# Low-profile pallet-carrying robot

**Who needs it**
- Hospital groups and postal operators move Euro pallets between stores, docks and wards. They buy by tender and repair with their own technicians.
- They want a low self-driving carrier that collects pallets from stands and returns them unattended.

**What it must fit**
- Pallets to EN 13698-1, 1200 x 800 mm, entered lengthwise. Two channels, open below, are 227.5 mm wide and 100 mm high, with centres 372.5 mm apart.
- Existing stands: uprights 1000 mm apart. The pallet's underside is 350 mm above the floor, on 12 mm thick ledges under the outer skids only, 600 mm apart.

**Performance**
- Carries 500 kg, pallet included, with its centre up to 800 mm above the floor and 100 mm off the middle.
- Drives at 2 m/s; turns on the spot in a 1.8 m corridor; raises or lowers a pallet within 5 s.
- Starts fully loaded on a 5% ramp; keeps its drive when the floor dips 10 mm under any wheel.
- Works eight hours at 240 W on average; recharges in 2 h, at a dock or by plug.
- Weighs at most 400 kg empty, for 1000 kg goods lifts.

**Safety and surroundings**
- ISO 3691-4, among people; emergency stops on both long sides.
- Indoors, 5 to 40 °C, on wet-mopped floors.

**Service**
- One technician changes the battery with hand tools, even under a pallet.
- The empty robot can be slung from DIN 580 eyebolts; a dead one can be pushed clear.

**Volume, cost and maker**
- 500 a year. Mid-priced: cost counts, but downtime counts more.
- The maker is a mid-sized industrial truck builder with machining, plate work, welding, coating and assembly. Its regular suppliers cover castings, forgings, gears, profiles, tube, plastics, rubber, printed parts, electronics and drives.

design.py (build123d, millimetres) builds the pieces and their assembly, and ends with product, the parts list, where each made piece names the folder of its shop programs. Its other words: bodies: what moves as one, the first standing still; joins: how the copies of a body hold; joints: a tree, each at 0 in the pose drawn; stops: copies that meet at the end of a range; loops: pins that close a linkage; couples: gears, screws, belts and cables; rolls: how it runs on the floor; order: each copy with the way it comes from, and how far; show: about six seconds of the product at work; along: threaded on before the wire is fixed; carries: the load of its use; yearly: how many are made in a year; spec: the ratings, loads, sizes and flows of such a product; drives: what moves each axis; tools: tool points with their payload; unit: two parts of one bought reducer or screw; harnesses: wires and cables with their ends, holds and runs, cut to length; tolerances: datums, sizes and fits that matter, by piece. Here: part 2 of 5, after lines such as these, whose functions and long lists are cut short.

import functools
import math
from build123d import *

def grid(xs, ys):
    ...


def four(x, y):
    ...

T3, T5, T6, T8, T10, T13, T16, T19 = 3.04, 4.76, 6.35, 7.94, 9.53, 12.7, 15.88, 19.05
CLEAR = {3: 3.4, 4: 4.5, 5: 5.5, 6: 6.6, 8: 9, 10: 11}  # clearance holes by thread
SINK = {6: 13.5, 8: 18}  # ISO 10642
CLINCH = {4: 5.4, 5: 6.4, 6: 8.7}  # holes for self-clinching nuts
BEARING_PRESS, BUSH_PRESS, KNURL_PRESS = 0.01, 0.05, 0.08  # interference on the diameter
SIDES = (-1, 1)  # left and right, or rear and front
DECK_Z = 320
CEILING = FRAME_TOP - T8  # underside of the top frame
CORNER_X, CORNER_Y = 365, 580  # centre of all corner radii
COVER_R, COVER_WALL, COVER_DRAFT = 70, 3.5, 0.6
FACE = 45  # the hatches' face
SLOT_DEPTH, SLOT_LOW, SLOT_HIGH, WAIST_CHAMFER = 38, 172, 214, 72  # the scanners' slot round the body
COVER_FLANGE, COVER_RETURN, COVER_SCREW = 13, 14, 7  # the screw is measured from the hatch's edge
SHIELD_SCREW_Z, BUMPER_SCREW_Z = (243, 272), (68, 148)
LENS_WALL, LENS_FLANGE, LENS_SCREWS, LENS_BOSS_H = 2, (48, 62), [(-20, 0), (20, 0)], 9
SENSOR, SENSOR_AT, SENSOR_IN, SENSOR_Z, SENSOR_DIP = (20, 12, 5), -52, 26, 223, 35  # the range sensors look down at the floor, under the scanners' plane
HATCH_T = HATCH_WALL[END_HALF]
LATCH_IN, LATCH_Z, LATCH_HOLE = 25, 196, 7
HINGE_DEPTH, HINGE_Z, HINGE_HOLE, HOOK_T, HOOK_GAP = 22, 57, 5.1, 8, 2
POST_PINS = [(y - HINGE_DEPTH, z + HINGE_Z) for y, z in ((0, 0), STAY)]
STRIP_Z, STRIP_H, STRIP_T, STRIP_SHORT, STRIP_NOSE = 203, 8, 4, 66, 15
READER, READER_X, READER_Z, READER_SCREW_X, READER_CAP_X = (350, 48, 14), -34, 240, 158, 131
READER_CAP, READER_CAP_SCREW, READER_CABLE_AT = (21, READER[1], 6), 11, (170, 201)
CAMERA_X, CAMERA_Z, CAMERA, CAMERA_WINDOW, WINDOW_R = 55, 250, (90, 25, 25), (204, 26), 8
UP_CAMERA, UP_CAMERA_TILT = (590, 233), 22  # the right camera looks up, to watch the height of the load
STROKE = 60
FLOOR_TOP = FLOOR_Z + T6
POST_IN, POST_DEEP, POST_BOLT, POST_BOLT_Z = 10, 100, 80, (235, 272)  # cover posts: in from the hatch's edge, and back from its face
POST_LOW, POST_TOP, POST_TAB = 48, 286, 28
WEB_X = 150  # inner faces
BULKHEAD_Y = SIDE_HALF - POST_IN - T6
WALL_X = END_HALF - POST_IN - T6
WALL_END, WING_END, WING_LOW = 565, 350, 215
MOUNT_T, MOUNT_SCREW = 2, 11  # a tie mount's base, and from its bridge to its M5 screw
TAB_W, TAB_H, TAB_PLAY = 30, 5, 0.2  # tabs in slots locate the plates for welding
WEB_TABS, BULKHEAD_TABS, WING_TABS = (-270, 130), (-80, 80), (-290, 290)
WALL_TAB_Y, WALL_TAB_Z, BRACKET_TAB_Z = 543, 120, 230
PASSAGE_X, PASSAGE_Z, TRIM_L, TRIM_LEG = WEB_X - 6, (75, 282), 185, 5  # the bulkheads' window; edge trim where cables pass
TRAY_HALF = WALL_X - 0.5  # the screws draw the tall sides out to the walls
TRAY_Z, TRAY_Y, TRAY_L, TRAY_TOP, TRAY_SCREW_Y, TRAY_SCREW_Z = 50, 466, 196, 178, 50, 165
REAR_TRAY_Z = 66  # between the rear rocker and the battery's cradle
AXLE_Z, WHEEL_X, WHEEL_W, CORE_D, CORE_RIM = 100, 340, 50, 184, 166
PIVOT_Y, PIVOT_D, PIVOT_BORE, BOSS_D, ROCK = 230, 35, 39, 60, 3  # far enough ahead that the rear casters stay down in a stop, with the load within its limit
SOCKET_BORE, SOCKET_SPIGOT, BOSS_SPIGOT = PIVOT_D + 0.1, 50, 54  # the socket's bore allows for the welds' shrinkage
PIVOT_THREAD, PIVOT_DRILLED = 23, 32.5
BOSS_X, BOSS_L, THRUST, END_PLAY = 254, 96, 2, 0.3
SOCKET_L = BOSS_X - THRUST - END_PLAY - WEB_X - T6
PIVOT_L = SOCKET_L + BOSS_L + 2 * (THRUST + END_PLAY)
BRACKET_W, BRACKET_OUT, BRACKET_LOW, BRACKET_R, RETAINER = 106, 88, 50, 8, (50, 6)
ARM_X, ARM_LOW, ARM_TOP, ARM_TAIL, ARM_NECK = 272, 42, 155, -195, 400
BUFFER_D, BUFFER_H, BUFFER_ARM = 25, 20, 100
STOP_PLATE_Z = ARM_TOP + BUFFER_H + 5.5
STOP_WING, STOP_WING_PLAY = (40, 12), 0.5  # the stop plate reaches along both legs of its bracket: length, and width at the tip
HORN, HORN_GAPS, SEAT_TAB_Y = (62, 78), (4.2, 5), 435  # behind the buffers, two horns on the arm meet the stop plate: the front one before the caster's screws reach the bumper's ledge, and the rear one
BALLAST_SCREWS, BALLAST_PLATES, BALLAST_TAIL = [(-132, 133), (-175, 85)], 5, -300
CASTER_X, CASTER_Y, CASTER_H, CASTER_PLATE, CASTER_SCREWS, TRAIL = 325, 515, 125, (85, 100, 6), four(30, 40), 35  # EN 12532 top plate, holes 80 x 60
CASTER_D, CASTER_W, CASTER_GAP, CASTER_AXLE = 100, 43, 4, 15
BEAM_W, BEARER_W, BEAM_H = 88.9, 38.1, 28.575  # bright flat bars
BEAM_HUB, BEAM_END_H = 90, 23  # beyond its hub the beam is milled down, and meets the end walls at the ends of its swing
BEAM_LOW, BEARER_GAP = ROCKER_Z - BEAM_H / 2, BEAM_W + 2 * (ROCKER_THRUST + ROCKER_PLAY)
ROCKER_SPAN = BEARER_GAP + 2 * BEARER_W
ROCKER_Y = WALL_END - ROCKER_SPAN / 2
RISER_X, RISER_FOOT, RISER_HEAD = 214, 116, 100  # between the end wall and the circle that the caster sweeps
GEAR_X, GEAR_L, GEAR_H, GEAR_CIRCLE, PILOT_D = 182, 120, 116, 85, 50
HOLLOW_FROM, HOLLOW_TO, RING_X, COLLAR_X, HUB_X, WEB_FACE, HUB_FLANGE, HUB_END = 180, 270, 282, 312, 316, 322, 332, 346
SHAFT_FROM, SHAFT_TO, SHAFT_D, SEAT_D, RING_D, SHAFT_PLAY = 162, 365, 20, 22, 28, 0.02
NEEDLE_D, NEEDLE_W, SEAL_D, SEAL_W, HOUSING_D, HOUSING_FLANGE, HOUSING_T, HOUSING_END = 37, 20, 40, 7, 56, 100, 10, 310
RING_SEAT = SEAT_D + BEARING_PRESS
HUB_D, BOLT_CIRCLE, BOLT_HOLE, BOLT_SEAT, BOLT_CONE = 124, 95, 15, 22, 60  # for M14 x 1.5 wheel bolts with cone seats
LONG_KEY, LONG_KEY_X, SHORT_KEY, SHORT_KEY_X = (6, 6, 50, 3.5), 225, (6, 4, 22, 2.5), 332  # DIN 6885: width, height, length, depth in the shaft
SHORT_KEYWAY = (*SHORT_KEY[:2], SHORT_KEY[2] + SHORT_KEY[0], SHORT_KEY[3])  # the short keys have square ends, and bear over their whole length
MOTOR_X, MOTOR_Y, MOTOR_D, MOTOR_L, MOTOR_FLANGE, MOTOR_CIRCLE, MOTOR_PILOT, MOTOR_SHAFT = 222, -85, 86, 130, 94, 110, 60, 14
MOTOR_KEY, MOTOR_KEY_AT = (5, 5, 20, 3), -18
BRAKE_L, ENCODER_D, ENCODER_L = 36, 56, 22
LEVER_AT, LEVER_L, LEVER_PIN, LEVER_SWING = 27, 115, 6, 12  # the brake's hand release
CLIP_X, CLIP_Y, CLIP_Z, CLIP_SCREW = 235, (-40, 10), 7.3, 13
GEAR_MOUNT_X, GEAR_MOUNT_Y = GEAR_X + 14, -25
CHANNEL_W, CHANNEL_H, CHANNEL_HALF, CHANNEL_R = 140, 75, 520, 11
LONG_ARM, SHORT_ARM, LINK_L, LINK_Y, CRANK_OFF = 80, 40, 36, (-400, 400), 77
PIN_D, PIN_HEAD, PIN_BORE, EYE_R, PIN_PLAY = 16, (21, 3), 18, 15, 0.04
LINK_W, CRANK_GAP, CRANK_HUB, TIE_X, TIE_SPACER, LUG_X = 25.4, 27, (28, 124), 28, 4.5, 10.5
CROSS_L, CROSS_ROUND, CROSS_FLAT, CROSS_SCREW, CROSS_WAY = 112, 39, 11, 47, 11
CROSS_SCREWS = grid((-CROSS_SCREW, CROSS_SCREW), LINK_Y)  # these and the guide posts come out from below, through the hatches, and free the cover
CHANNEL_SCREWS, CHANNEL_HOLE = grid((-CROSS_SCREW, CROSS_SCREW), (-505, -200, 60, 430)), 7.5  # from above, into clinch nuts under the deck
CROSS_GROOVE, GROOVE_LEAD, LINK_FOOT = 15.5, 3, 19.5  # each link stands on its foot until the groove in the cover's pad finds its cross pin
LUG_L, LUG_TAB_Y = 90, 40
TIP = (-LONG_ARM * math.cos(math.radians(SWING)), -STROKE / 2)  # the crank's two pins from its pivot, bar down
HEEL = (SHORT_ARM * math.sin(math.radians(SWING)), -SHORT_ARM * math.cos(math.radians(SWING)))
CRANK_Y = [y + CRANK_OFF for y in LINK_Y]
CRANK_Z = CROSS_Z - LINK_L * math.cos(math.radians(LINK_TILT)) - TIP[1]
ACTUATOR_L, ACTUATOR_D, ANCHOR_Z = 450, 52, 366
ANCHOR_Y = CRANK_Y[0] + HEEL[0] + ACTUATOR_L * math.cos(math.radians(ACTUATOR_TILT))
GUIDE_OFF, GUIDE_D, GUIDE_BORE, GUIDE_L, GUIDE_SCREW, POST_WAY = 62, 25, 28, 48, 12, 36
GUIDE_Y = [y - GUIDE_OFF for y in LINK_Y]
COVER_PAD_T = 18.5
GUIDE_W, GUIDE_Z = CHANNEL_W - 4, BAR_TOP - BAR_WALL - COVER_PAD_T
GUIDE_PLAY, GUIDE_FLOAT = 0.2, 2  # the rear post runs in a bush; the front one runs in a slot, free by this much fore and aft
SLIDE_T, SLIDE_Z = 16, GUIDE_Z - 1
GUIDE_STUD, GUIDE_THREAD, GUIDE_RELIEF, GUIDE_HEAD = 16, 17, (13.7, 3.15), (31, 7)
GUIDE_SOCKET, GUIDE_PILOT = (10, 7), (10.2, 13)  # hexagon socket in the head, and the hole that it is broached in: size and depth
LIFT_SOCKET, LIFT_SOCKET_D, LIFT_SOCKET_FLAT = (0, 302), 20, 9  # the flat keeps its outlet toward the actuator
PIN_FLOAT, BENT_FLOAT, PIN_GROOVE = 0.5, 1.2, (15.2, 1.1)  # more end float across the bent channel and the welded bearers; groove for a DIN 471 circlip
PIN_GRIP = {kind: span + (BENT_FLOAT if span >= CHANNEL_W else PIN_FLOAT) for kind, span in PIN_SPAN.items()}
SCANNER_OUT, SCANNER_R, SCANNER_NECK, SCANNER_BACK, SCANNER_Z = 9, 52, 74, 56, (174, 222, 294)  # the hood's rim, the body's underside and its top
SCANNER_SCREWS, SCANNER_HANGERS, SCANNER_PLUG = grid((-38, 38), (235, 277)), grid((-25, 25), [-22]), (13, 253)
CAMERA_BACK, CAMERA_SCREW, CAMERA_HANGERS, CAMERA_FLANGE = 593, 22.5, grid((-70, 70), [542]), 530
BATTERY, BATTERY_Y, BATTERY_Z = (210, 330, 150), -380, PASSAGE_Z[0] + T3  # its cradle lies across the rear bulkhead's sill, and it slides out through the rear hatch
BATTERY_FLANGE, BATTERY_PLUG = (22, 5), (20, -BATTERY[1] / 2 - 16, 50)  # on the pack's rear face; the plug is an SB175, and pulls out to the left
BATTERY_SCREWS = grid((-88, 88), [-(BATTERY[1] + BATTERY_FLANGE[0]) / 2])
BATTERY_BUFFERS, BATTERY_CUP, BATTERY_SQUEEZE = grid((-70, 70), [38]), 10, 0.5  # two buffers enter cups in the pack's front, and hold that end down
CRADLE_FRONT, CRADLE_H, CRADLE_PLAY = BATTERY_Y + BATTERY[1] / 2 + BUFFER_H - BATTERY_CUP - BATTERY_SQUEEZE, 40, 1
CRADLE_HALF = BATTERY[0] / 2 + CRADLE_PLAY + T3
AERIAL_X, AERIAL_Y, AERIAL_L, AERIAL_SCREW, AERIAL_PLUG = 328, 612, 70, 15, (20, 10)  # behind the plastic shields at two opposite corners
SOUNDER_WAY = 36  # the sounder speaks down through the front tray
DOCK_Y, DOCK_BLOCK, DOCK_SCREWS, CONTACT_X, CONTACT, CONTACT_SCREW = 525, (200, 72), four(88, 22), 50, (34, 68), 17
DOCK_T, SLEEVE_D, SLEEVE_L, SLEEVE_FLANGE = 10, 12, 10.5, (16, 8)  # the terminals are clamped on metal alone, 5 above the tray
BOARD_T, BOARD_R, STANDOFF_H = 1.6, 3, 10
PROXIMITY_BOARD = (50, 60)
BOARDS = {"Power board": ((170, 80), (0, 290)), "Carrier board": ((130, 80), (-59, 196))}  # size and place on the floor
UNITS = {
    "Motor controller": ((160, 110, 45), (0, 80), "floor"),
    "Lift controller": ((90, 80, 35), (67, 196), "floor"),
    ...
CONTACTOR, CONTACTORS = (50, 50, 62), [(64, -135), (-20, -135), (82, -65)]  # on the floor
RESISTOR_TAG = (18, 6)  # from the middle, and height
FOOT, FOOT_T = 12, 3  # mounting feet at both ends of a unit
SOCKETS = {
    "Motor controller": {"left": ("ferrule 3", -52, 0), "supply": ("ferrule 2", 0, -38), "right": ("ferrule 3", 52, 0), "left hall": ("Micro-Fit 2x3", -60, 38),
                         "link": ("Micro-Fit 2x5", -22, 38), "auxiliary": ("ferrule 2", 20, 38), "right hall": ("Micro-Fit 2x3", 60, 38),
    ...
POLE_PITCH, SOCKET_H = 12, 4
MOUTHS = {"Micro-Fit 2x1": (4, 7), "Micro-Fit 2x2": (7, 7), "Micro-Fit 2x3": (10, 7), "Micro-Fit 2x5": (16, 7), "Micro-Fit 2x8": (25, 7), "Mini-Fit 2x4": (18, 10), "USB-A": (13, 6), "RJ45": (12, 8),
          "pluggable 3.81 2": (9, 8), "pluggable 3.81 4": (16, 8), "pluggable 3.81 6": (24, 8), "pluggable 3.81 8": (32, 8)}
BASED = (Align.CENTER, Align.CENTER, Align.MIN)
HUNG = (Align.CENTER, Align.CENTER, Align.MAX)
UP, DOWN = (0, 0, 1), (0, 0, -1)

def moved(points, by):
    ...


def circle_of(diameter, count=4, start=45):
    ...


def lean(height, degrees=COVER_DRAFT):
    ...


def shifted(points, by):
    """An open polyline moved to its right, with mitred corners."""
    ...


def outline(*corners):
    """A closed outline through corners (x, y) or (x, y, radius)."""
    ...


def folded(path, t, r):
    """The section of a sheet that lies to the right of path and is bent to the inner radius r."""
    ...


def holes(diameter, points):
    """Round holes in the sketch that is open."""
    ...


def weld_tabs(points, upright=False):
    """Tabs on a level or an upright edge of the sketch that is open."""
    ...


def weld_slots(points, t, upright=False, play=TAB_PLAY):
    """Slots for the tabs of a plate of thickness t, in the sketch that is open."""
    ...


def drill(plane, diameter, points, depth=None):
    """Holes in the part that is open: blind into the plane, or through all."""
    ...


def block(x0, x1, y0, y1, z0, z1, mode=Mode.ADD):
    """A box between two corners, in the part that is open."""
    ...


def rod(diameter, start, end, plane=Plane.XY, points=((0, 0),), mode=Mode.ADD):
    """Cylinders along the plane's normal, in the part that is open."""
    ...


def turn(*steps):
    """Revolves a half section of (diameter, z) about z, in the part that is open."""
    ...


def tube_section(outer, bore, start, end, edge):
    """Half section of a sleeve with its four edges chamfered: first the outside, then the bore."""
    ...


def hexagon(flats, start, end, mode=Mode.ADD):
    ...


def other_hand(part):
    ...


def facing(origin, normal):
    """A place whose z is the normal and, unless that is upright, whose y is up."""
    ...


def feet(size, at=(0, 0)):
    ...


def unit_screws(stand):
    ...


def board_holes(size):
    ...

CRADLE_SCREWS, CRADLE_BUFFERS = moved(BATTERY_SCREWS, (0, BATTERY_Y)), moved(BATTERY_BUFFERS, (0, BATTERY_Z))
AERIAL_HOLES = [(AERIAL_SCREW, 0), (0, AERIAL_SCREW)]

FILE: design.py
def make_end_wall():
    root, gate = BULKHEAD_Y + T6, (382, 520, 200)  # cables pass to the corner through the gate
    step, ledge = WALL_END - ROCKER_SPAN, BEAM_LOW + BEAM_H  # at the rear, the ledge stands on the rocker's bearers
    with BuildPart() as plate:
        with BuildSketch():
            add(outline((root, FLOOR_TOP), (step, FLOOR_TOP), (step, ledge), (WALL_END, ledge), (WALL_END, CEILING),
                        (gate[1], CEILING), (gate[1], gate[2], 15), (gate[0], gate[2], 15), (gate[0], CEILING), (root, CEILING)))
            weld_tabs([(root, WALL_TAB_Z)], upright=True)
            weld_tabs([(WALL_TAB_Y, CEILING)])
            holes(6, grid([CORNER_Y + FACE - POST_BOLT], POST_BOLT_Z) + grid([TRAY_Y + s * TRAY_SCREW_Y for s in SIDES], [TRAY_SCREW_Z]))
            holes(5, mount_threads("End wall"))
        extrude(amount=T6)
    return plate.part


def caster_outline(inward, back, ahead):
    """About the swivel; reaches inward along -x and toward the axle along -y."""
    edge = CASTER_PLATE[1] / 2 + 2
    with BuildSketch() as shape:
        add(outline((-inward, -back), (-25, -back, 5), (edge, -edge - 12, 10), (edge, edge, 10), (6 - edge, edge, 10), (-inward, ahead)))
        holes(CLEAR[8], CASTER_SCREWS)
    return shape.sketch


def make_caster_shelf():
    """Lies on half of the riser's edge, which leaves a corner for the weld."""
    inward, middle = CASTER_X - RISER_X - T13 / 2, ROCKER_Y - CASTER_Y
    with BuildPart() as plate:
        with BuildSketch():
            add(caster_outline(inward, RISER_HEAD / 2 - middle, RISER_HEAD / 2 + middle))
            weld_slots([(-inward, middle)], T13, upright=True)
        extrude(amount=T13)
    return plate.part


def make_rocker_riser():
    with BuildPart() as plate:
        with BuildSketch():
            right = [(BEAM_W / 2 + TAB_PLAY, BEAM_LOW + BEAM_END_H), (BEAM_W / 2 + TAB_PLAY, BEAM_LOW), (RISER_FOOT / 2, BEAM_LOW, 3), (RISER_HEAD / 2, CASTER_H)]
            add(outline(*right, *[(-x, *rest) for x, *rest in right[::-1]]))
            weld_tabs([(0, CASTER_H)])
        extrude(amount=T13)
    return plate.part


def make_rocker_beam():
    """About its pin, which lies along y."""
    end = RISER_X + T13
    with BuildPart() as beam:
        Box(2 * end, BEAM_W, BEAM_H)
        for s in SIDES:
            block(s * BEAM_HUB, s * end, -BEAM_W, BEAM_W, BEAM_END_H - BEAM_H / 2, BEAM_H, Mode.SUBTRACT)
            with Locations(facing((0, s * BEAM_W / 2, 0), (0, s, 0))):
                CounterSinkHole(PIN_BORE / 2, PIN_BORE / 2 + 1, counter_sink_angle=90)
    return beam.part


def make_rocker_bearer():
    with BuildPart() as bar:
        Box(2 * (WALL_X + T6), BEARER_W, BEAM_H)
        drill(Plane.XZ, PIN_D, [(0, 0)])
    return bar.part


def make_rocker_pin():
    return headed_pin(PIN_GRIP["rocker"])


def make_pivot_bracket():
    """The cheek lies on z = 0, and the legs rise to the web; y is the height in the robot."""
    half = BRACKET_W / 2
    with BuildPart() as bracket:
        extrude(Plane.XZ.offset(-BRACKET_LOW) * folded([(half, BRACKET_OUT), (half, 0), (-half, 0), (-half, BRACKET_OUT)], T6, BRACKET_R), amount=BRACKET_LOW - CEILING)
        with Locations((0, BRACKET_TAB_Z, BRACKET_OUT)), GridLocations(BRACKET_W - T6, 0, 2, 1):
            Box(T6, TAB_W, TAB_H, align=BASED)
        with BuildSketch(), Locations((0, STOP_PLATE_Z + T13 / 2)):
            Rectangle(TAB_W + 2 * TAB_PLAY, T13 + 2 * TAB_PLAY)
        extrude(amount=T6, mode=Mode.SUBTRACT)
        drill(Plane.XY, SOCKET_SPIGOT + 0.4, [(0, AXLE_Z)])
    return bracket.part


def sleeve(outer, bore, length, edge=0.5):
    with BuildPart() as part:
        turn(*tube_section(outer, bore, 0, length, edge))
    return part.part


def stepped_sleeve(first, second, step, bore, length):
    """A sleeve of two diameters, whose shoulder seats on the plate that it is welded into."""
    with BuildPart() as part:
        turn(*tube_section(first, bore, 0, length, 1)[:2], (first, step), (second, step), *tube_section(second, bore, 0, length, 1)[2:])
    return part.part


def make_pivot_socket():
    return stepped_sleeve(BOSS_D, SOCKET_SPIGOT, BRACKET_OUT - T6, SOCKET_BORE, SOCKET_L)


def make_stop_plate():
    """Forks round the pivot bracket, and is welded above and below to its cheek and to both legs."""
    root, middle, half = WEB_X + T6 + BRACKET_OUT, ARM_X + T16 / 2, BUFFER_ARM + 17
    (reach, tip), fork = STOP_WING, BRACKET_W / 2 + STOP_WING_PLAY
    front = [(root, fork, BRACKET_R + T6), (root - reach, fork, 2), (root - reach, fork + tip, 5), (middle - 15, half, 8), (middle + 18, half, 8)]
    with BuildPart() as plate:
        with BuildSketch():
            add(outline(*front, *[(x, -y, r) for x, y, r in front[::-1]]))
            weld_tabs([(root, 0)], upright=True)
            holes(6, grid([middle], (-BUFFER_ARM, BUFFER_ARM)))
        extrude(amount=T13)
    return plate.part


@functools.cache
def make_right_post():
    """Carries a shield and a bumper on two tabs toward +x, and a hatch's hinge and latch toward -x; y = 0 is the hatch's face."""
    face, waist, bend = -COVER_WALL, -SLOT_DEPTH - COVER_WALL, 2 * T3
    tabs, neck = [(BUMPER_SCREW_Z[0] - 9, BUMPER_SCREW_Z[1] + 10), (SHIELD_SCREW_Z[0] - 15, SHIELD_SCREW_Z[1] + 9)], waist - bend - 2
    latch = (LATCH_Z - 13, LATCH_Z + 13)
    with BuildPart() as post:
        with BuildSketch(Plane.YZ):
            add(outline((-POST_DEEP, POST_TOP, 5), (-POST_DEEP, 150, 20), (-40, POST_LOW, 10), (face - bend - 2, POST_LOW, 9), (face - bend - 2, tabs[0][1]), (neck, tabs[0][1], 4),
                        (neck, tabs[1][0], 4), (face - bend - 2, tabs[1][0]), (face - bend - 2, tabs[1][1]), (-26, tabs[1][1], 3), (-26, 254, 8), (-62, 254, 8), (-62, POST_TOP, 5)))
            holes(CLEAR[6], grid([-POST_BOLT], POST_BOLT_Z))
            holes(HINGE_HOLE, POST_PINS)
        extrude(amount=T3)
        for low, high in tabs:
            extrude(Plane.XY.offset(low) * folded([(0, face - bend - 2), (0, face), (POST_TAB, face)], T3, T3), amount=high - low)
        extrude(Plane.XY.offset(latch[0]) * folded([(0, neck), (0, waist - T3), (-POST_TAB, waist - T3)], T3, T3), amount=latch[1] - latch[0])
        drill(Plane.XZ, CLINCH[5], grid([POST_IN + COVER_SCREW], SHIELD_SCREW_Z + BUMPER_SCREW_Z))
        drill(Plane.XZ, 10, [(POST_IN - LATCH_IN, LATCH_Z)])
    return post.part


def make_left_post():
    return other_hand(make_right_post())


def tray(nuts, floor, dock=False):
    half, low = TRAY_HALF, floor - T3
    with BuildPart() as pan:
        extrude(Plane.XZ * folded([(half, TRAY_TOP), (half, low), (-half, low), (-half, TRAY_TOP)], T3, T3), amount=TRAY_L / 2, both=True)
        drill(Plane.YZ, CLEAR[6] + 0.9, grid((-TRAY_SCREW_Y, TRAY_SCREW_Y), [TRAY_SCREW_Z]))
        drill(Plane.XY, CLINCH[4], nuts)
        if dock:
            drill(Plane.XY, CLINCH[5], moved(DOCK_SCREWS, (0, DOCK_Y - TRAY_Y)))
            with BuildSketch(), Locations((0, DOCK_Y - TRAY_Y)):
                RectangleRounded(2 * CONTACT_X + 44, 60, 8)  # no steel lies under the live studs and their terminals
            extrude(amount=TRAY_Z, mode=Mode.SUBTRACT)
            drill(Plane.XY, SOUNDER_WAY, moved([UNITS["Sounder"][1]], (0, -TRAY_Y)))
    return pan.part


def make_front_tray():
    return tray(moved(unit_screws("front"), (0, -TRAY_Y)), TRAY_Z, dock=True)


def make_rear_tray():
    return tray(moved(unit_screws("rear"), (0, TRAY_Y)), REAR_TRAY_Z)


def make_battery_cradle():
    low, top, back = PASSAGE_Z[0], BATTERY_Z + CRADLE_H, BATTERY_Y - BATTERY[1] / 2 - BATTERY_FLANGE[0]
    with BuildPart() as cradle:
        extrude(Plane.XZ.offset(-CRADLE_FRONT) * folded([(CRADLE_HALF, top), (CRADLE_HALF, low), (-CRADLE_HALF, low), (-CRADLE_HALF, top)], T3, T3), amount=CRADLE_FRONT - back)
        block(-TAB_W / 2, TAB_W / 2, CRADLE_FRONT, CRADLE_FRONT + TAB_H, low, BATTERY_Z)
        drill(Plane.XY, CLINCH[6], CRADLE_SCREWS)
    return cradle.part


def make_battery_stop():
    half, top = CRADLE_HALF + 6, CRADLE_BUFFERS[0][1] + 16
    with BuildPart() as plate:
        with BuildSketch():
            add(outline((-half, FLOOR_TOP), (half, FLOOR_TOP), (half, top, 8), (-half, top, 8)))
            weld_tabs(grid(BULKHEAD_TABS, [FLOOR_TOP]))
            weld_slots([(0, PASSAGE_Z[0] + T6 / 2 + TAB_PLAY)], T6)  # the cradle's tab rests in it, level with the sill
            holes(6, CRADLE_BUFFERS)
            holes(5, mount_threads("Battery stop"))
        extrude(amount=T6)
    return plate.part


def make_scanner_bracket():
    back = -SCANNER_BACK - T5
    with BuildPart() as bracket:
        extrude(Plane.YZ * folded([(back, SCANNER_Z[1] + 3), (back, CEILING), (0, CEILING)], T5, T5), amount=48, both=True)
        drill(Plane.XZ, CLEAR[5], SCANNER_SCREWS)
        drill(Plane.XY, CLINCH[6], SCANNER_HANGERS)
        with BuildSketch(Plane.XZ), Locations((0, SCANNER_PLUG[1])):
            SlotCenterToCenter(2 * SCANNER_PLUG[0], 26)
        extrude(amount=-back, mode=Mode.SUBTRACT)
    return bracket.part


CAMERAS = [facing((-CAMERA_X, CAMERA_BACK, CAMERA_Z), (0, 1, 0)), facing((CAMERA_X, *UP_CAMERA), (0, 1, lean(1, UP_CAMERA_TILT)))]


def make_camera_bracket():
    """One flange with a leg for each camera."""
    half, slit = CAMERA_X + CAMERA[0] / 2, T3
    with BuildPart() as bracket:
        for s, back in zip(SIDES, map(Plane, CAMERAS)):
            foot, knee = back.from_local_coords((0, -14)), back.from_local_coords((0, (CEILING - back.origin.Z) / back.y_dir.Z))
            section = folded([(CAMERA_FLANGE, CEILING), (knee.Y, CEILING), (foot.Y, foot.Z)], T3, T3)
            extrude(Plane.YZ.offset(s * slit) * section, amount=s * (half - slit))
            drill(back, CLEAR[3], grid((-CAMERA_SCREW, CAMERA_SCREW), [0]), T3)
            drill(back, 20, [(0, 0)], T3)
        block(-slit, slit, CAMERA_FLANGE, CAMERA_FLANGE + 22, CEILING - T3, CEILING)
        drill(Plane.XY, CLINCH[6], CAMERA_HANGERS)
    return bracket.part


def make_charging_block():
    with BuildPart() as insulator:
        with BuildSketch():
            RectangleRounded(*DOCK_BLOCK, 8)
            holes(CLEAR[5] + 1.1, DOCK_SCREWS)
            holes(SLEEVE_D + 0.5, four(CONTACT_X, CONTACT_SCREW))
        extrude(amount=DOCK_T)
    return insulator.part


def make_contact_sleeve():
    flange, top = SLEEVE_FLANGE[0], SLEEVE_L + SLEEVE_FLANGE[1]
    with BuildPart() as part:
        turn((CLEAR[6], 0), (SLEEVE_D - 0.6, 0), (SLEEVE_D, 0.3), (SLEEVE_D, SLEEVE_L), (flange, SLEEVE_L), (flange, top), (CLEAR[6], top))
    return part.part


def make_charging_contact():
    with BuildPart() as contact:
        with BuildSketch():
            RectangleRounded(*CONTACT, 10)
        extrude(amount=T6)
        with Locations(Plane.XY.offset(T6)), GridLocations(0, 2 * CONTACT_SCREW, 1, 2):
            CounterSinkHole(CLEAR[6] / 2, SINK[6] / 2, counter_sink_angle=90)
    return contact.part


def board(size, points, hole):
    with BuildPart() as laminate:
        with BuildSketch():
            RectangleRounded(*size, BOARD_R)
            holes(hole, points)
        extrude(amount=BOARD_T)
    return laminate.part


def make_proximity_board():
    return board(PROXIMITY_BOARD, LENS_SCREWS, 3.2)


def make_power_board():
    return board(size := BOARDS["Power board"][0], board_holes(size), 3.2)


def make_carrier_board():
    return board(size := BOARDS["Carrier board"][0], board_holes(size), 3.2)


# ---------------------------------------------------------------- bogies and wheel drives

def make_pivot_pin():
    d = PIVOT_D - PIN_PLAY
    end = [(0, PIVOT_DRILLED), (8.5, PIVOT_DRILLED - 2.55), (8.5, PIVOT_THREAD), (10, PIVOT_THREAD), (10, 0), (d - 3, 0), (d, 1.5)]
    with BuildPart() as pin:
        turn(*end, *[(dia, PIVOT_L - z) for dia, z in end[::-1]])
    return pin.part


def make_bogie_retainer():
    return sleeve(RETAINER[0], CLEAR[10], RETAINER[1])

def make_bogie_arm():
    seat, tip = CASTER_H + T13, CASTER_Y + 30
    horn = lambda top: [(HORN[1], ARM_TOP, 4), (HORN[1], top, 2), (HORN[0], top, 2), (HORN[0], ARM_TOP, 8)]
    horns = [(PIVOT_Y + s * y, *rest) for s, gap in zip((1, -1), HORN_GAPS) for y, *rest in horn(STOP_PLATE_Z - gap)[::s]]
    with BuildPart() as arm:
        with BuildSketch():
            add(outline((ARM_TAIL, 62, 10), (-100, 62, 30), (-60, ARM_LOW, 30), (PIVOT_Y + 60, ARM_LOW, 60), (ARM_NECK, 90, 15), (ARM_NECK, seat), (tip, seat), (tip, seat + 14, 6),
                        (ARM_NECK + 25, 188, 40), (ARM_NECK - 10, 188, 30), (ARM_NECK - 45, ARM_TOP, 20), *horns, (ARM_TAIL, ARM_TOP, 10)))
            weld_tabs([(SEAT_TAB_Y, seat)])
            holes(PILOT_D, [(0, AXLE_Z)])
            holes(BOSS_SPIGOT + 0.3, [(PIVOT_Y, AXLE_Z)])
            holes(CLEAR[8], moved(circle_of(GEAR_CIRCLE), (0, AXLE_Z)))
            holes(10, BALLAST_SCREWS)
            holes(24, [(CASTER_Y + CASTER_SCREWS[0][1], seat)])  # keeps the weld off a screw's head
        extrude(amount=T16)
    return arm.part


def make_bogie_boss():
    return stepped_sleeve(BOSS_SPIGOT, BOSS_D, ARM_X + T16 - BOSS_X, PIVOT_BORE, BOSS_L)


def make_caster_seat():
    with BuildPart() as plate:
        with BuildSketch():
            add(caster_outline(CASTER_X - ARM_X + 13, CASTER_Y - ARM_NECK, 42))
            weld_slots([(ARM_X + T16 / 2 - CASTER_X, SEAT_TAB_Y - CASTER_Y)], T16, upright=True)
        extrude(amount=T13)
    return plate.part


def make_ballast_plate():
    with BuildPart() as plate:
        with BuildSketch() as shape:
            add(outline((BALLAST_TAIL, 62, 10), (-70, 62), (-70, 165), (BALLAST_TAIL, 165, 25)))
            holes(2 * AXLE_Z + 24, [(0, AXLE_Z)])  # follows the wheel
            fillet(shape.vertices().sort_by(Axis.X)[-2:], 5)
            holes(CLEAR[10], BALLAST_SCREWS)
        extrude(amount=T10)
    return plate.part


def make_bearing_housing():
    face, pilot = ARM_X + T16, PILOT_D - 0.03
    with BuildPart() as housing:
        turn((32, ARM_X - 3), (pilot - 2, ARM_X - 3), (pilot, ARM_X - 2), (pilot, face), (HOUSING_FLANGE - 1, face), (HOUSING_FLANGE, face + 0.5),
             (HOUSING_FLANGE, face + HOUSING_T - 0.5), (HOUSING_FLANGE - 1, face + HOUSING_T), (HOUSING_D, face + HOUSING_T), (HOUSING_D, HOUSING_END - 1), (HOUSING_D - 2, HOUSING_END),
             (SEAL_D + 1, HOUSING_END), (SEAL_D, HOUSING_END - 1), (SEAL_D, HOUSING_END - SEAL_W - 0.5), (NEEDLE_D + 1, HOUSING_END - SEAL_W - 0.5),
             (NEEDLE_D - BEARING_PRESS, HOUSING_END - SEAL_W - 1), (NEEDLE_D - BEARING_PRESS, RING_X), (32, RING_X))
        drill(Plane.XY, CLEAR[8], circle_of(GEAR_CIRCLE))
    return housing.part


def keyway(key, at, d, side):
    """The floor of a keyway in a shaft."""
    return Plane((side * (d / 2 - key[3]), 0, at), x_dir=UP, z_dir=(side, 0, 0))


KEYWAYS = [(LONG_KEY, keyway(LONG_KEY, LONG_KEY_X, SHAFT_D, 1)), *[(SHORT_KEYWAY, keyway(SHORT_KEY, SHORT_KEY_X, SEAT_D, s)) for s in (1, -1)]]
MOTOR_KEYWAY = keyway(MOTOR_KEY, MOTOR_KEY_AT, MOTOR_SHAFT, 1)


def make_gear_shaft():
    d, seat = SHAFT_D - SHAFT_PLAY, SEAT_D - SHAFT_PLAY
    with BuildPart() as shaft:
        turn((0, SHAFT_FROM), (9.6, SHAFT_FROM), (12, SHAFT_FROM + 1.2), (12, HOLLOW_FROM + 2), (d - 2, HOLLOW_FROM + 2), (d, HOLLOW_FROM + 3), (d, RING_X + 1), (RING_SEAT, RING_X + 3),
             (RING_SEAT, COLLAR_X), (RING_D, COLLAR_X), (RING_D, HUB_X), (seat, HUB_X), (seat, HUB_END - 2), (seat - 2, HUB_END - 1), (14, HUB_END - 1),
             (14, SHAFT_TO - 1.4), (11.2, SHAFT_TO), (0, SHAFT_TO))
        for key, plane in KEYWAYS:
            with BuildSketch(plane):
                SlotOverall(key[2], key[0])
            extrude(amount=key[1], mode=Mode.SUBTRACT)
    return shaft.part


def make_shaft_bushing():
    return sleeve(RING_D - 0.5, SHAFT_D + 0.1, RING_X - HOLLOW_TO)


HUB_KEYWAY = SEAT_D / 2 + SHORT_KEY[1] - SHORT_KEY[3] + 0.2


def make_wheel_hub():
    pilot = PILOT_D - 0.05
    with BuildPart() as hub:
        turn((SEAT_D + 1, HUB_X), (pilot - 2, HUB_X), (pilot, HUB_X + 1), (pilot, HUB_FLANGE), (HUB_D - 2, HUB_FLANGE), (HUB_D, HUB_FLANGE + 1), (HUB_D, HUB_END - 1),
             (HUB_D - 2, HUB_END), (SEAT_D + 1, HUB_END), (SEAT_D, HUB_END - 0.5), (SEAT_D, HUB_X + 0.5))
        block(-HUB_KEYWAY, HUB_KEYWAY, -SHORT_KEY[0] / 2, SHORT_KEY[0] / 2, HUB_X, HUB_END, Mode.SUBTRACT)
        drill(Plane.XY, 14, circle_of(BOLT_CIRCLE))
    return hub.part


def make_wheel_core():
    inner, outer, rim = WHEEL_X - WHEEL_W / 2, WHEEL_X + WHEEL_W / 2, CORE_RIM
    with BuildPart() as core:
        turn((PILOT_D, WEB_FACE), (rim - 4, WEB_FACE), (rim, WEB_FACE - 2), (rim, inner), (CORE_D, inner), (CORE_D, outer), (rim, outer), (rim, HUB_FLANGE + 4), (rim - 8, HUB_FLANGE),
             (PILOT_D + 2, HUB_FLANGE), (PILOT_D, HUB_FLANGE - 1))
        with Locations(Plane((0, 0, WEB_FACE), z_dir=DOWN)), Locations(*circle_of(BOLT_CIRCLE)):
            CounterSinkHole(BOLT_HOLE / 2, BOLT_SEAT / 2, counter_sink_angle=BOLT_CONE)
    return core.part


def make_wheel_tread():
    inner, outer = WHEEL_X - WHEEL_W / 2, WHEEL_X + WHEEL_W / 2
    with BuildPart() as tread:
        turn((CORE_D, inner), (2 * AXLE_Z, inner, 2.5), (2 * AXLE_Z, outer, 2.5), (CORE_D, outer))
    return tread.part


INPUT = Plane((MOTOR_Y, 0, MOTOR_X), x_dir=UP, z_dir=(-1, 0, 0))  # the gearbox's motor flange
CLIP_HOLES = [(y, s * GEAR_H / 2, x) for s in SIDES for x, y in [*grid([CLIP_X + CLIP_SCREW], CLIP_Y), (GEAR_MOUNT_X, GEAR_MOUNT_Y - MOUNT_SCREW)]]


def make_gearbox_case():
    with BuildPart() as case:
        with BuildSketch(Plane.XY.offset(GEAR_X)):
            RectangleRounded(GEAR_L, GEAR_H, 12)
        extrude(amount=ARM_X - GEAR_X)
        with BuildSketch(INPUT):
            RectangleRounded(MOTOR_FLANGE, MOTOR_FLANGE, 8)
        extrude(amount=-12)
        rod(72, -12, -30, INPUT)
        rod(GEAR_H - 14, GEAR_X + 10, ARM_X - 18, mode=Mode.SUBTRACT)
        rod(34, 0, -45, INPUT, mode=Mode.SUBTRACT)
        rod(47, -9.9, -22.1, INPUT, mode=Mode.SUBTRACT)  # the pinion's bearing
        drill(INPUT, MOTOR_PILOT, [(0, 0)], 4)
        drill(INPUT, 6, circle_of(MOTOR_CIRCLE), 12)
        drill(Plane.XY, 35.05, [(0, 0)])
        drill(Plane.XY.offset(ARM_X), PILOT_D, [(0, 0)], 4)
        drill(Plane.XY.offset(ARM_X), 8, circle_of(GEAR_CIRCLE), 17)
        for x, y, z in CLIP_HOLES:
            drill(Plane((x, y, z), z_dir=(0, y, 0)), 5, [(0, 0)], 11)
    return case.part


def make_gearbox_output():
    """Hollow shaft with its crown wheel."""
    with BuildPart() as output:
        turn((SHAFT_D, HOLLOW_FROM), (35, HOLLOW_FROM), (35, GEAR_X + 10.1), (44, GEAR_X + 10.1), (44, MOTOR_X + 12), (96, MOTOR_X + 12), (96, MOTOR_X + 24), (44, MOTOR_X + 24),
             (44, ARM_X - 18.1), (35, ARM_X - 18.1), (35, HOLLOW_TO - 2), (30, HOLLOW_TO - 2), (30, HOLLOW_TO), (SHAFT_D, HOLLOW_TO))
        block(0, SHAFT_D / 2 + 2.8, -LONG_KEY[0] / 2, LONG_KEY[0] / 2, HOLLOW_FROM, HOLLOW_TO, Mode.SUBTRACT)
    return output.part


def make_gearbox_pinion():
    with BuildPart() as pinion:
        turn((0, -58), (22, -58), (22, -36), (33.9, -36), (33.9, -22), (46.9, -22), (46.9, -10), (33.9, -10), (33.9, -6), (MOTOR_SHAFT, -6), (MOTOR_SHAFT, -31), (0, -31))
        block(0, MOTOR_SHAFT / 2 + 2.3, -MOTOR_KEY[0] / 2, MOTOR_KEY[0] / 2, -31, 0, Mode.SUBTRACT)
    return pinion.part


def make_motor_stator():
    with BuildPart() as motor:
        with BuildSketch():
            RectangleRounded(MOTOR_FLANGE, MOTOR_FLANGE, 8)
            holes(CLEAR[6], circle_of(MOTOR_CIRCLE))
        extrude(amount=10)
        rod(MOTOR_PILOT - 0.04, -3, 0)
        rod(MOTOR_D, 10, MOTOR_L)
        block(-15, 15, 35, 76, 18, 55)  # terminal box
        rod(51, 18, MOTOR_L - 18, mode=Mode.SUBTRACT)
        drill(Plane.XY, MOTOR_SHAFT + 0.05, [(0, 0)])
    return motor.part


def make_motor_rotor():
    with BuildPart() as rotor:
        rod(MOTOR_SHAFT, -30, MOTOR_L + BRAKE_L + 12)
        rod(50, 18.1, MOTOR_L - 18.1)
        rod(64, MOTOR_L + 2, MOTOR_L + 9)  # brake disc
        rod(36, MOTOR_L + BRAKE_L + 8, MOTOR_L + BRAKE_L + 10)  # code disc
        with BuildSketch(MOTOR_KEYWAY):
            SlotOverall(MOTOR_KEY[2], MOTOR_KEY[0])
        extrude(amount=MOTOR_KEY[1], mode=Mode.SUBTRACT)
    return rotor.part


def make_motor_brake():
    with BuildPart() as brake:
        turn((68, 0), (MOTOR_D, 0), (MOTOR_D, BRAKE_L, 3), (20, BRAKE_L), (20, 9.3), (68, 9.3))
        drill(Plane.YZ, LEVER_PIN + 0.1, [(0, LEVER_AT)])
    return brake.part


def make_brake_lever():
    """The yoke of the brake's hand release, about its pins. Pulled back into its latch, it holds the brake open without current."""
    inner, outer = MOTOR_D / 2 + 3, MOTOR_D / 2 + 6
    with BuildPart() as lever:
        with BuildSketch():
            Circle(outer)
            Circle(inner, mode=Mode.SUBTRACT)
            split(bisect_by=Plane.ZX.offset(-8))
        extrude(amount=6, both=True)
        for s in SIDES:
            rod(LEVER_PIN, s * (MOTOR_D / 2 - 8), s * inner, Plane.YZ)
            rod(10, s * (MOTOR_D / 2 + 0.2), s * (outer + 1), Plane.YZ)
        rod(8, inner + 1, LEVER_L, Plane.ZX)
        rod(16, LEVER_L - 25, LEVER_L, Plane.ZX)
        fillet(lever.edges().sort_by(Axis.Y)[-1], 5)
    return lever.part


def make_motor_encoder():
    with BuildPart() as encoder:
        turn((42, 0), (ENCODER_D, 0), (ENCODER_D, ENCODER_L, 3), (0, ENCODER_L), (0, 15), (42, 15))
    return encoder.part


def make_buffer():
    with BuildPart() as buffer:
        turn((0, -10), (6, -10), (6, 0), (BUFFER_D, 0), (BUFFER_D, BUFFER_H, 2), (0, BUFFER_H))
    return buffer.part


def make_caster_plate():
    with BuildPart() as plate:
        with BuildSketch(Plane.XY.offset(CASTER_H)):
            RectangleRounded(*CASTER_PLATE[:2], 8)
            holes(CLEAR[8], CASTER_SCREWS)
        extrude(amount=-CASTER_PLATE[2])
        turn((0, CASTER_H), (56, CASTER_H), (56, CASTER_H - 18), (66, CASTER_H - 18), (66, CASTER_H - 22), (0, CASTER_H - 22))  # inner race
    return plate.part


def make_caster_fork():
    leg, crown = CASTER_W + CASTER_GAP / 2 + 1, CASTER_H - 23
    with BuildPart() as fork:
        extrude(Plane.YZ * outline((-38, crown + 4), (38, crown + 4), (38, crown - 6, 6), (12 - TRAIL, CASTER_D / 2 - 16, 12), (-TRAIL - 18, CASTER_D / 2 - 16, 14)), amount=leg + 5, both=True)
        block(-leg, leg, -CASTER_D, CASTER_D, 0, crown, Mode.SUBTRACT)
        rod(78, crown, CASTER_H - CASTER_PLATE[2] - 0.1)
        rod(56.1, crown, CASTER_H, mode=Mode.SUBTRACT)
        rod(66.2, crown, CASTER_H - 17.9, mode=Mode.SUBTRACT)
        axle = [(-TRAIL, CASTER_D / 2)]
        rod(CASTER_AXLE, -leg, leg, Plane.YZ, axle)
        rod(22, 0.1 - CASTER_GAP / 2, CASTER_GAP / 2 - 0.1, Plane.YZ, axle)
        for s in SIDES:
            rod(22, s * (leg - 0.9), s * (leg + 11), Plane.YZ, axle)
    return fork.part


def make_caster_wheel():
    half = CASTER_W / 2
    side = [(CASTER_AXLE + 0.05, half), (36, half), (40, half - 5), (72, half - 5), (76, half), (CASTER_D, half, 6)]
    with BuildPart() as wheel:
        turn(*side, *[(d, -z, *r) for d, z, *r in side[::-1]])
    return wheel.part


# ---------------------------------------------------------------- lift linkage

def channel_path():
    return [(CHANNEL_W / 2, CHANNEL_H), (CHANNEL_W / 2, 0), (-CHANNEL_W / 2, 0), (-CHANNEL_W / 2, CHANNEL_H)]


GUIDE_SCREWS = [(GUIDE_Y[1] + s * GUIDE_SCREW, SLIDE_Z - SLIDE_T / 2) for s in SIDES]


def socket_barrel(play=0.0):
    with BuildSketch() as shape:
        Circle(LIFT_SOCKET_D / 2 + play)
        with Locations((0, LIFT_SOCKET_FLAT + play)):
            Rectangle(LIFT_SOCKET_D, LIFT_SOCKET_D, align=(Align.CENTER, Align.MIN), mode=Mode.SUBTRACT)
    return shape.sketch


def make_lift_channel():
    walls = Plane.YZ.shift_origin((0, 0, -DECK_Z))
    with BuildPart() as channel:
        extrude(Plane.XZ * folded(channel_path(), T6, CHANNEL_R), amount=CHANNEL_HALF, both=True)
        with BuildSketch():  # the cranks' heels and the actuator dip into the floor
            with Locations(*grid([0], CRANK_Y)):
                RectangleRounded(2 * (TIE_X + T13) + 3, 56, 4)
            with Locations((0, CRANK_Y[0])):
                RectangleRounded(36, 300, 8, align=(Align.CENTER, Align.MIN))
        extrude(amount=T6, mode=Mode.SUBTRACT)
        with Locations((0, ANCHOR_Y + LUG_TAB_Y)), GridLocations(2 * LUG_X + T10, 0, 2, 1):
            Box(T10 + 2 * TAB_PLAY, TAB_W + 2 * TAB_PLAY, T6, align=BASED, mode=Mode.SUBTRACT)
        drill(Plane.XY, CHANNEL_HOLE, CHANNEL_SCREWS)
        drill(Plane.XY, CROSS_WAY, CROSS_SCREWS)
        drill(Plane.XY, POST_WAY, grid([0], GUIDE_Y))
        extrude(Pos(*LIFT_SOCKET) * socket_barrel(0.2), amount=T6, mode=Mode.SUBTRACT)
        drill(walls, PIN_D, [*grid(CRANK_Y, [CRANK_Z]), (ANCHOR_Y, ANCHOR_Z)])
        drill(walls.offset(CHANNEL_W / 2), CLEAR[6], GUIDE_SCREWS, T6)
        for s, y, z in ((-1, GUIDE_Y[0], GUIDE_Z - T19), (1, GUIDE_Y[0], GUIDE_Z - T19), (-1, GUIDE_Y[1], SLIDE_Z - SLIDE_T)):  # notches for the guides
            block(0, s * CHANNEL_W, y - GUIDE_L / 2 - TAB_PLAY, y + GUIDE_L / 2 + TAB_PLAY, z - DECK_Z, CHANNEL_H, Mode.SUBTRACT)
    return channel.part


def make_channel_end():
    a, b, c, d = shifted(channel_path(), T6 / 2)
    with BuildPart() as plate:
        with BuildSketch():
            add(outline((*a, 2), (*b, CHANNEL_R + T6 / 2), (*c, CHANNEL_R + T6 / 2), (*d, 2)))
        extrude(amount=T3)
    return plate.part


def make_anchor_lug():
    low = DECK_Z + T6 - ANCHOR_Z
    with BuildPart() as lug:
        with BuildSketch():
            add(outline((-19, low), (LUG_L, low), (LUG_L, low + 8, 3), (14, 18, 15), (-19, 18, 15)))
            weld_tabs([(LUG_TAB_Y, low)])
            holes(PIN_D, [(0, 0)])
        extrude(amount=T10)
    return lug.part


def make_crank_plate():
    with BuildPart() as plate:
        with BuildSketch():
            Circle(CRANK_HUB[0] / 2 + 8)
            for x, y in (TIP, HEEL):
                SlotCenterPoint((x / 2, y / 2), (x, y), 2 * EYE_R)
            add(outline((0, 0), (0.55 * TIP[0], 0.55 * TIP[1] - 14), (HEEL[0], HEEL[1] - 6)))  # web between the arms
            holes(CRANK_HUB[0] + 0.2, [(0, 0)])
            holes(PIN_D, [TIP, HEEL])
        extrude(amount=T10)
    return plate.part


def make_crank_hub():
    d, half = CRANK_HUB[0], CRANK_HUB[1] / 2
    end = [(d + 3, CRANK_GAP / 2), (d, CRANK_GAP / 2), (d, half - 0.5), (d - 1, half), (PIN_BORE + 1, half), (PIN_BORE, half - 0.5)]
    with BuildPart() as hub:
        turn(*end, *[(dia, -z) for dia, z in end[::-1]])
    return hub.part


def make_tie_rod():
    length = CRANK_Y[1] - CRANK_Y[0]
    with BuildPart() as bar:
        with BuildSketch() as shape:
            Rectangle(length, 18)
            with GridLocations(length, 0, 2, 1):
                Circle(EYE_R)
            fillet([v for v in shape.vertices() if abs(v.Y) > 1], 10)
            holes(PIN_BORE, grid((-length / 2, length / 2), [0]))
        extrude(amount=T13)
    return bar.part


def make_tie_spacer():
    return sleeve(24, PIN_D + 0.2, TIE_SPACER, 0.3)


def make_lift_link():
    with BuildPart() as link:
        with BuildSketch():
            add(outline((-EYE_R, -LINK_FOOT, 2), (EYE_R, -LINK_FOOT, 2), (EYE_R, LINK_L), (-EYE_R, LINK_L)))
            with Locations((0, LINK_L)):
                Circle(EYE_R)
            holes(PIN_BORE, [(0, 0), (0, LINK_L)])
        extrude(amount=LINK_W)
    return link.part


def cross_pin_blank():
    d, half = PIN_D - PIN_PLAY, CROSS_L / 2
    with BuildPart() as blank:
        turn((0, -half), (d - 2, -half), (d, 1 - half), (d, half - 1), (d - 2, half), (0, half))
    return blank.part


def make_cross_pin():
    with BuildPart() as pin:
        add(cross_pin_blank())
        for x, z in four(1, 1):
            block(x * CROSS_FLAT / 2, x * PIN_D, -PIN_D, PIN_D, z * CROSS_ROUND / 2, z * CROSS_L / 2, Mode.SUBTRACT)
        drill(Plane.YZ, CLEAR[6], grid([0], (-CROSS_SCREW, CROSS_SCREW)))
    return pin.part


def headed_pin(grip):
    d, (head, high), (groove, wide) = PIN_D - PIN_PLAY, PIN_HEAD, PIN_GROOVE
    with BuildPart() as pin:
        turn((0, -high), (head, -high), (head, 0), (d, 0), (d, grip), (groove, grip), (groove, grip + wide), (d, grip + wide), (d, grip + 2.4), (d - 1.2, grip + 3), (0, grip + 3))
    return pin.part


def make_crank_pin():
    return headed_pin(PIN_GRIP["pivot"])


def make_tie_pin():
    return headed_pin(PIN_GRIP["tie"])


def make_link_pin():
    return headed_pin(PIN_GRIP["link"])


def make_guide_block():
    with BuildPart() as guide:
        with BuildSketch():
            RectangleRounded(GUIDE_W, GUIDE_L, 1)
            holes(GUIDE_BORE, [(0, 0)])
        extrude(amount=T19)
    return guide.part


SLIDE_END = Plane(facing((CHANNEL_W / 2 - T6, 0, SLIDE_T / 2), (1, 0, 0)))
SLIDE_THREAD, SLIDE_DRILLED = 16, 20


def make_guide_slide():
    """Screwed to the channel's right wall; its other end lies free in a notch, whatever the channel's width."""
    right, half = SLIDE_END.origin.X, GUIDE_L / 2
    with BuildPart() as guide:
        with BuildSketch():
            add(outline((-GUIDE_W / 2, -half, 1), (right, -half, 1), (right, half, 1), (-GUIDE_W / 2, half, 1)))
            SlotCenterToCenter(2 * GUIDE_FLOAT, GUIDE_D + GUIDE_PLAY, rotation=90, mode=Mode.SUBTRACT)
        extrude(amount=SLIDE_T)
        for d, depth in ((6, SLIDE_THREAD), (5, SLIDE_DRILLED)):
            drill(SLIDE_END, d, grid((-GUIDE_SCREW, GUIDE_SCREW), [0]), depth)
    return guide.part


def make_guide_post():
    """Its shoulder seats on the cover's pad at z = 0; the head meets the guide block half a millimetre past the stroke."""
    d, length, (head, high), (pilot, drilled) = GUIDE_D - GUIDE_PLAY, T19 + STROKE + 0.5, GUIDE_HEAD, GUIDE_PILOT
    end = -length - high
    with BuildPart() as post:
        turn((0, GUIDE_THREAD), (GUIDE_STUD - 2.4, GUIDE_THREAD), (GUIDE_STUD, GUIDE_THREAD - 1.2), (GUIDE_STUD, GUIDE_RELIEF[1]), GUIDE_RELIEF, (GUIDE_RELIEF[0], 0),
             (d - 1, 0), (d, -0.5), (d, -length), (head, -length), (head, end), (pilot, end), (pilot, end + drilled - 0.3 * pilot), (0, end + drilled))
        hexagon(GUIDE_SOCKET[0], end, end + GUIDE_SOCKET[1], Mode.SUBTRACT)
    return post.part


def cover_pad_plate(thickness):
    """Hangs under z = 0, with the cross pin along x; its fork takes the link and the pin's shoulders."""
    half, fork = CROSS_L / 2 + 2, CROSS_ROUND / 2 + 0.7
    right = [(half, -GUIDE_L / 2 - GUIDE_OFF, 4), (half, PIN_D, 4), (fork, PIN_D, 2), (fork, -EYE_R - 5, 6)]
    with BuildPart() as plate:
        extrude(outline(*right, *[(-x, *rest) for x, *rest in right[::-1]]), amount=-thickness)
    return plate.part


def make_cover_pad():
    half = CROSS_GROOVE / 2
    right = [(half, -T13), (half, GROOVE_LEAD - COVER_PAD_T), (half + GROOVE_LEAD, -COVER_PAD_T)]
    with BuildPart() as pad:
        add(cover_pad_plate(COVER_PAD_T))
        extrude(Plane.YZ * outline(*right, *[(-y, z) for y, z in right[::-1]]), amount=CROSS_L, both=True, mode=Mode.SUBTRACT)
        drill(Plane.XY, 6, grid((-CROSS_SCREW, CROSS_SCREW), [0]))
        drill(Plane.XY, GUIDE_STUD, [(0, -GUIDE_OFF)])
    return pad.part


def make_actuator_case():
    """From the anchor pin along z: encoder and brake, motor, gears, thrust bearing, tube."""
    d = ACTUATOR_D
    with BuildPart() as case:
        turn((0, 22), (d, 22), (d, 70), (d - 3, 70), (d - 3, 178), (d, 178), (d, 245), (34, 255), (34, 415), (22.1, 415), (22.1, 405), (28.1, 405), (28.1, 339.5), (0, 339.5))
        with BuildSketch(Plane.YZ):
            SlotCenterPoint((0, 12), (0, 0), 2 * EYE_R)
            holes(PIN_D, [(0, 0)])
        extrude(amount=LUG_X - 0.5, both=True)
    return case.part


def make_actuator_rod():
    with BuildPart() as ram:
        rod(28, 340, 374.5)
        rod(22, 374.5, ACTUATOR_L - 9)
        rod(2 * EYE_R, -LINK_W / 2, LINK_W / 2, Plane.YZ, [(0, ACTUATOR_L)])
        drill(Plane.YZ, PIN_BORE, [(0, ACTUATOR_L)])
    return ram.part


LIFT_MOUTHS = [Plane((0, 0, -20), z_dir=DOWN), Plane((0, -26, 30), z_dir=(0, -1, 0))]  # for the frame's cable and for the actuator's


def make_lift_socket():
    with BuildPart() as socket:
        extrude(socket_barrel(), amount=LIFT_MOUTHS[0].origin.Z)
        hexagon(25, 0, 6)
        rod(21, 6, 42)
        rod(LIFT_SOCKET_D, 0, LIFT_MOUTHS[1].origin.Y, LIFT_MOUTHS[1])
        for mouth in LIFT_MOUTHS:
            rod(15, 0, -10, mouth, mode=Mode.SUBTRACT)
            rod(10, -1, -10, mouth)  # contact insert
    return socket.part


# ---------------------------------------------------------------- bought electrics

def sockets(unit, top):
    """Studs, terminals and plug mouths on top of the unit that is open."""
    for plug, x, y in SOCKETS[unit].values():
        if plug.startswith("ring"):
            rod(14, top, top + SOCKET_H, points=[(x, y)])
            rod(6, top, top + SOCKET_H + 10, points=[(x, y)])
            continue
        if plug == "SMA":
            rod(6.35, top, top + SOCKET_H, points=[(x, y)])
            continue
        w, l = MOUTHS.get(plug) or (POLE_PITCH * int(plug[-1]) - 4, 8)
        with Locations((x, y, top)):
            Box(w + 4, l + 4, SOCKET_H, align=BASED)
        with Locations((x, y, top + SOCKET_H)):
            Box(w, l, 8, align=HUNG, mode=Mode.SUBTRACT)


def cased(unit, size, corner=4):
    with BuildPart() as case:
        with BuildSketch():
            RectangleRounded(*size[:2], corner)
        extrude(amount=size[2])
        with BuildSketch():
            RectangleRounded(size[0] + 2 * FOOT, size[1] / 2, 4)
            holes(CLEAR[4], feet(size))
        extrude(amount=FOOT_T)
        sockets(unit, size[2])
    return case.part


def make_unit(unit):
    size = UNITS[unit][0]
    rear = Plane.XZ.offset(size[1] / 2)
    with BuildPart() as case:
        add(cased(unit, size))
        if unit == "Isolator":
            rod(48, 0, 8, rear, [(0, size[2] / 2)])
            with Locations(rear):
                block(-6, 6, 8, size[2] - 8, 8, 26)
        elif unit == "Charging socket":
            with Locations(rear):
                block(-16, 16, size[2] - 23, size[2] - 7, 0, -15, Mode.SUBTRACT)
        elif unit == "Sounder":
            rod(SOUNDER_WAY - 4, 0, 6, mode=Mode.SUBTRACT)
        elif unit == "Precharge resistor":
            with Locations((0, 0, size[2])), GridLocations(2 * RESISTOR_TAG[0], 0, 2, 1):
                Box(1, 4, RESISTOR_TAG[1], align=BASED)
        elif unit in ("Motor controller", "Lift controller", "Computer", "Converter"):  # cooling ribs
            with Locations((0, 0, FOOT_T)), GridLocations(8, size[1], size[0] // 8 - 1, 2):
                Box(4, 8, size[2], align=BASED, mode=Mode.SUBTRACT)
    return case.part


def make_contactor():
    return cased("Contactor", CONTACTOR, 18)


def make_battery():
    (width, length, height), (x, y, z) = BATTERY, BATTERY_PLUG
    with BuildPart() as pack:
        with BuildSketch(Plane.XZ):
            RectangleRounded(width, height, 5, align=(Align.CENTER, Align.MIN))
        extrude(amount=length / 2, both=True)
        rod(BUFFER_D + 1, -length / 2, BATTERY_CUP - length / 2, Plane.XZ, BATTERY_BUFFERS, Mode.SUBTRACT)
        block(5 - width / 2, width / 2 - 5, -length / 2, -length / 2 - BATTERY_FLANGE[0], 0, BATTERY_FLANGE[1])
        drill(Plane.XY, CLEAR[6] + 0.9, BATTERY_SCREWS)
        block(x, x + 55, y - 16, y + 16, z - 31, z + 31)
        block(x, x + 22, y - 12.7, y + 12.7, z - 27.2, z + 27.2, Mode.SUBTRACT)  # mouth for the SB175
        block(x + 1, x + 22, y - 13, y + 13, z - 1, z + 1)  # barrier between the poles
        for s in SIDES:
            block(x + 6, x + 22, y - 1.5, y + 1.5, z + 7 * s, z + 19 * s)
        with BuildSketch(Plane.XY.offset(height - 30)), Locations((0, -length / 2)):  # handle
            RectangleRounded(120, 68, 14)
            RectangleRounded(104, 52, 6, mode=Mode.SUBTRACT)
        extrude(amount=14)
        sockets("Battery", height)
    return pack.part


def make_aerial():
    """Hangs by its foot on z = 0, with its SMA socket toward -x."""
    with BuildPart() as aerial:
        with BuildSketch():
            for x, y in AERIAL_HOLES:
                SlotCenterPoint((x / 2, y / 2), (x, y), 13)
            holes(CLEAR[5], AERIAL_HOLES)
        extrude(amount=MOUNT_T)
        turn((0, 0), (18, 0), (18, 16), (11, 22), (9, AERIAL_L, 3), (0, AERIAL_L))
        rod(6.35, 0, -AERIAL_PLUG[0], Plane.YZ, [(0, AERIAL_PLUG[1])])
    return aerial.part


def make_scanner_body():
    back = Plane.XZ.offset(SCANNER_BACK)
    with BuildPart() as body:
        extrude(Plane.XY.offset(SCANNER_Z[1]) * outline((-SCANNER_R, -SCANNER_BACK, 5), (SCANNER_R, -SCANNER_BACK, 5), (SCANNER_R, SCANNER_R, 50), (-SCANNER_R, SCANNER_R, 50)),
                amount=SCANNER_Z[2] - SCANNER_Z[1])
        drill(back, 5, SCANNER_SCREWS, 10)
        rod(12, 0, 8, back, grid((-SCANNER_PLUG[0], SCANNER_PLUG[0]), [SCANNER_PLUG[1]]))
    return body.part


def make_scanner_window():
    low, high = SCANNER_Z[:2]
    with BuildPart() as hood:
        turn((0, low), (2 * SCANNER_R - 2, low, 2), (2 * SCANNER_R - 2, low + 6), (SCANNER_NECK, SLOT_HIGH - 4), (SCANNER_NECK, high), (0, high))
    return hood.part


def make_camera():
    with BuildPart() as camera:
        with BuildSketch():
            SlotOverall(*CAMERA[:2])
        extrude(amount=CAMERA[2])
        drill(Plane.XY.offset(CAMERA[2]), 9, grid((-32, -17, 4, 32), [0]), 1)
        drill(Plane.YX, 3, grid([0], (-CAMERA_SCREW, CAMERA_SCREW)), 6)
        block(-4.5, 4.5, -1.7, 1.7, 0, 7, Mode.SUBTRACT)
    return camera.part


def switch(d, bezel, rise, travel):
    """A panel switch's body: the bezel seats on z = 0, and the solder tabs point down."""
    with BuildPart() as body:
        turn((0, -BUTTON_DEEP), (d, -BUTTON_DEEP), (d, 0), (bezel, 0), (bezel, rise, 1), (d - 2.8, rise), (d - 2.8, -5 - travel), (0, -5 - travel))
        with Locations(*[(x, y, -BUTTON_DEEP) for x, y in BUTTON_TABS]):
            Box(2.8, 0.5, 6, align=HUNG)
    return body.part


STOP_TABS = sorted(four(4.4, 6.66))  # tabs 1 and 2 are on one contact block, 3 and 4 on the other
BUTTON_TABS, BUTTON_DEEP = grid((-4, 4), [0]), 27


def button_cap(d, rise):
    with BuildPart() as cap:
        turn((0, -5), (d - 3, -5), (d - 3, rise, 1), (0, rise))
    return cap.part


def make_switch_key():
    with BuildPart() as key:
        add(button_cap(16, 4))
        with BuildSketch(Plane.YZ), Locations((0, 11)):
            RectangleRounded(16, 16, 6)
        extrude(amount=1.2, both=True)
    return key.part

def make_blanking_plug():
    with BuildPart() as plug:
        turn((0, 3), (14, 3, 20), (25, 0.6), (25, 0), (19.8, 0), (19.8, -HATCH_T - 0.3), (20.8, -HATCH_T - 0.6), (18.6, -9), (17.4, -9), (17.4, 0), (0, 0))
        with Locations((0, 0, -1)), PolarLocations(9, 4):
            Box(6, 3, 9, align=HUNG, mode=Mode.SUBTRACT)
    return plug.part


def make_tag_reader():
    with BuildPart() as reader:
        with BuildSketch():
            RectangleRounded(*READER[:2], 3)
            holes(CLEAR[4], grid((-READER_SCREW_X, READER_SCREW_X), [0]))
        extrude(amount=READER[2])
    return reader.part


def make_reader_cap():
    with BuildPart() as cap:
        Box(*READER_CAP, align=BASED)
        drill(Plane.XY, 4, grid([0], (-READER_CAP_SCREW, READER_CAP_SCREW)))
    return cap.part


def make_range_sensor():
    """Its cover glass lies on z = 0."""
    with BuildPart() as sensor:
        with BuildSketch():
            RectangleRounded(*SENSOR[:2], 1)
        extrude(amount=-SENSOR[2])
        with BuildSketch():
            SlotOverall(9, 5)
        extrude(amount=-0.3, mode=Mode.SUBTRACT)
    return sensor.part


def make_reader_socket():
    with BuildPart() as socket:
        rod(8, -16, 0)
        rod(12, 0, 4)
    return socket.part


def light_strip(length):
    with BuildPart() as strip:
        with BuildSketch():
            RectangleRounded(length, STRIP_H, 2)
        extrude(amount=STRIP_T)
        rod(5.5, -8, 0, points=[(length / 2 - STRIP_NOSE, 0)])
    return strip.part


def edge_trim(length):
    """The plate's edge runs along y and faces +z."""
    with BuildPart() as trim:
        extrude(Plane.XZ * folded([(T6 / 2, -TRIM_LEG), (T6 / 2, 0.3), (-T6 / 2, 0.3), (-T6 / 2, -TRIM_LEG)], 1, 0.3), amount=length / 2, both=True)
    return trim.part
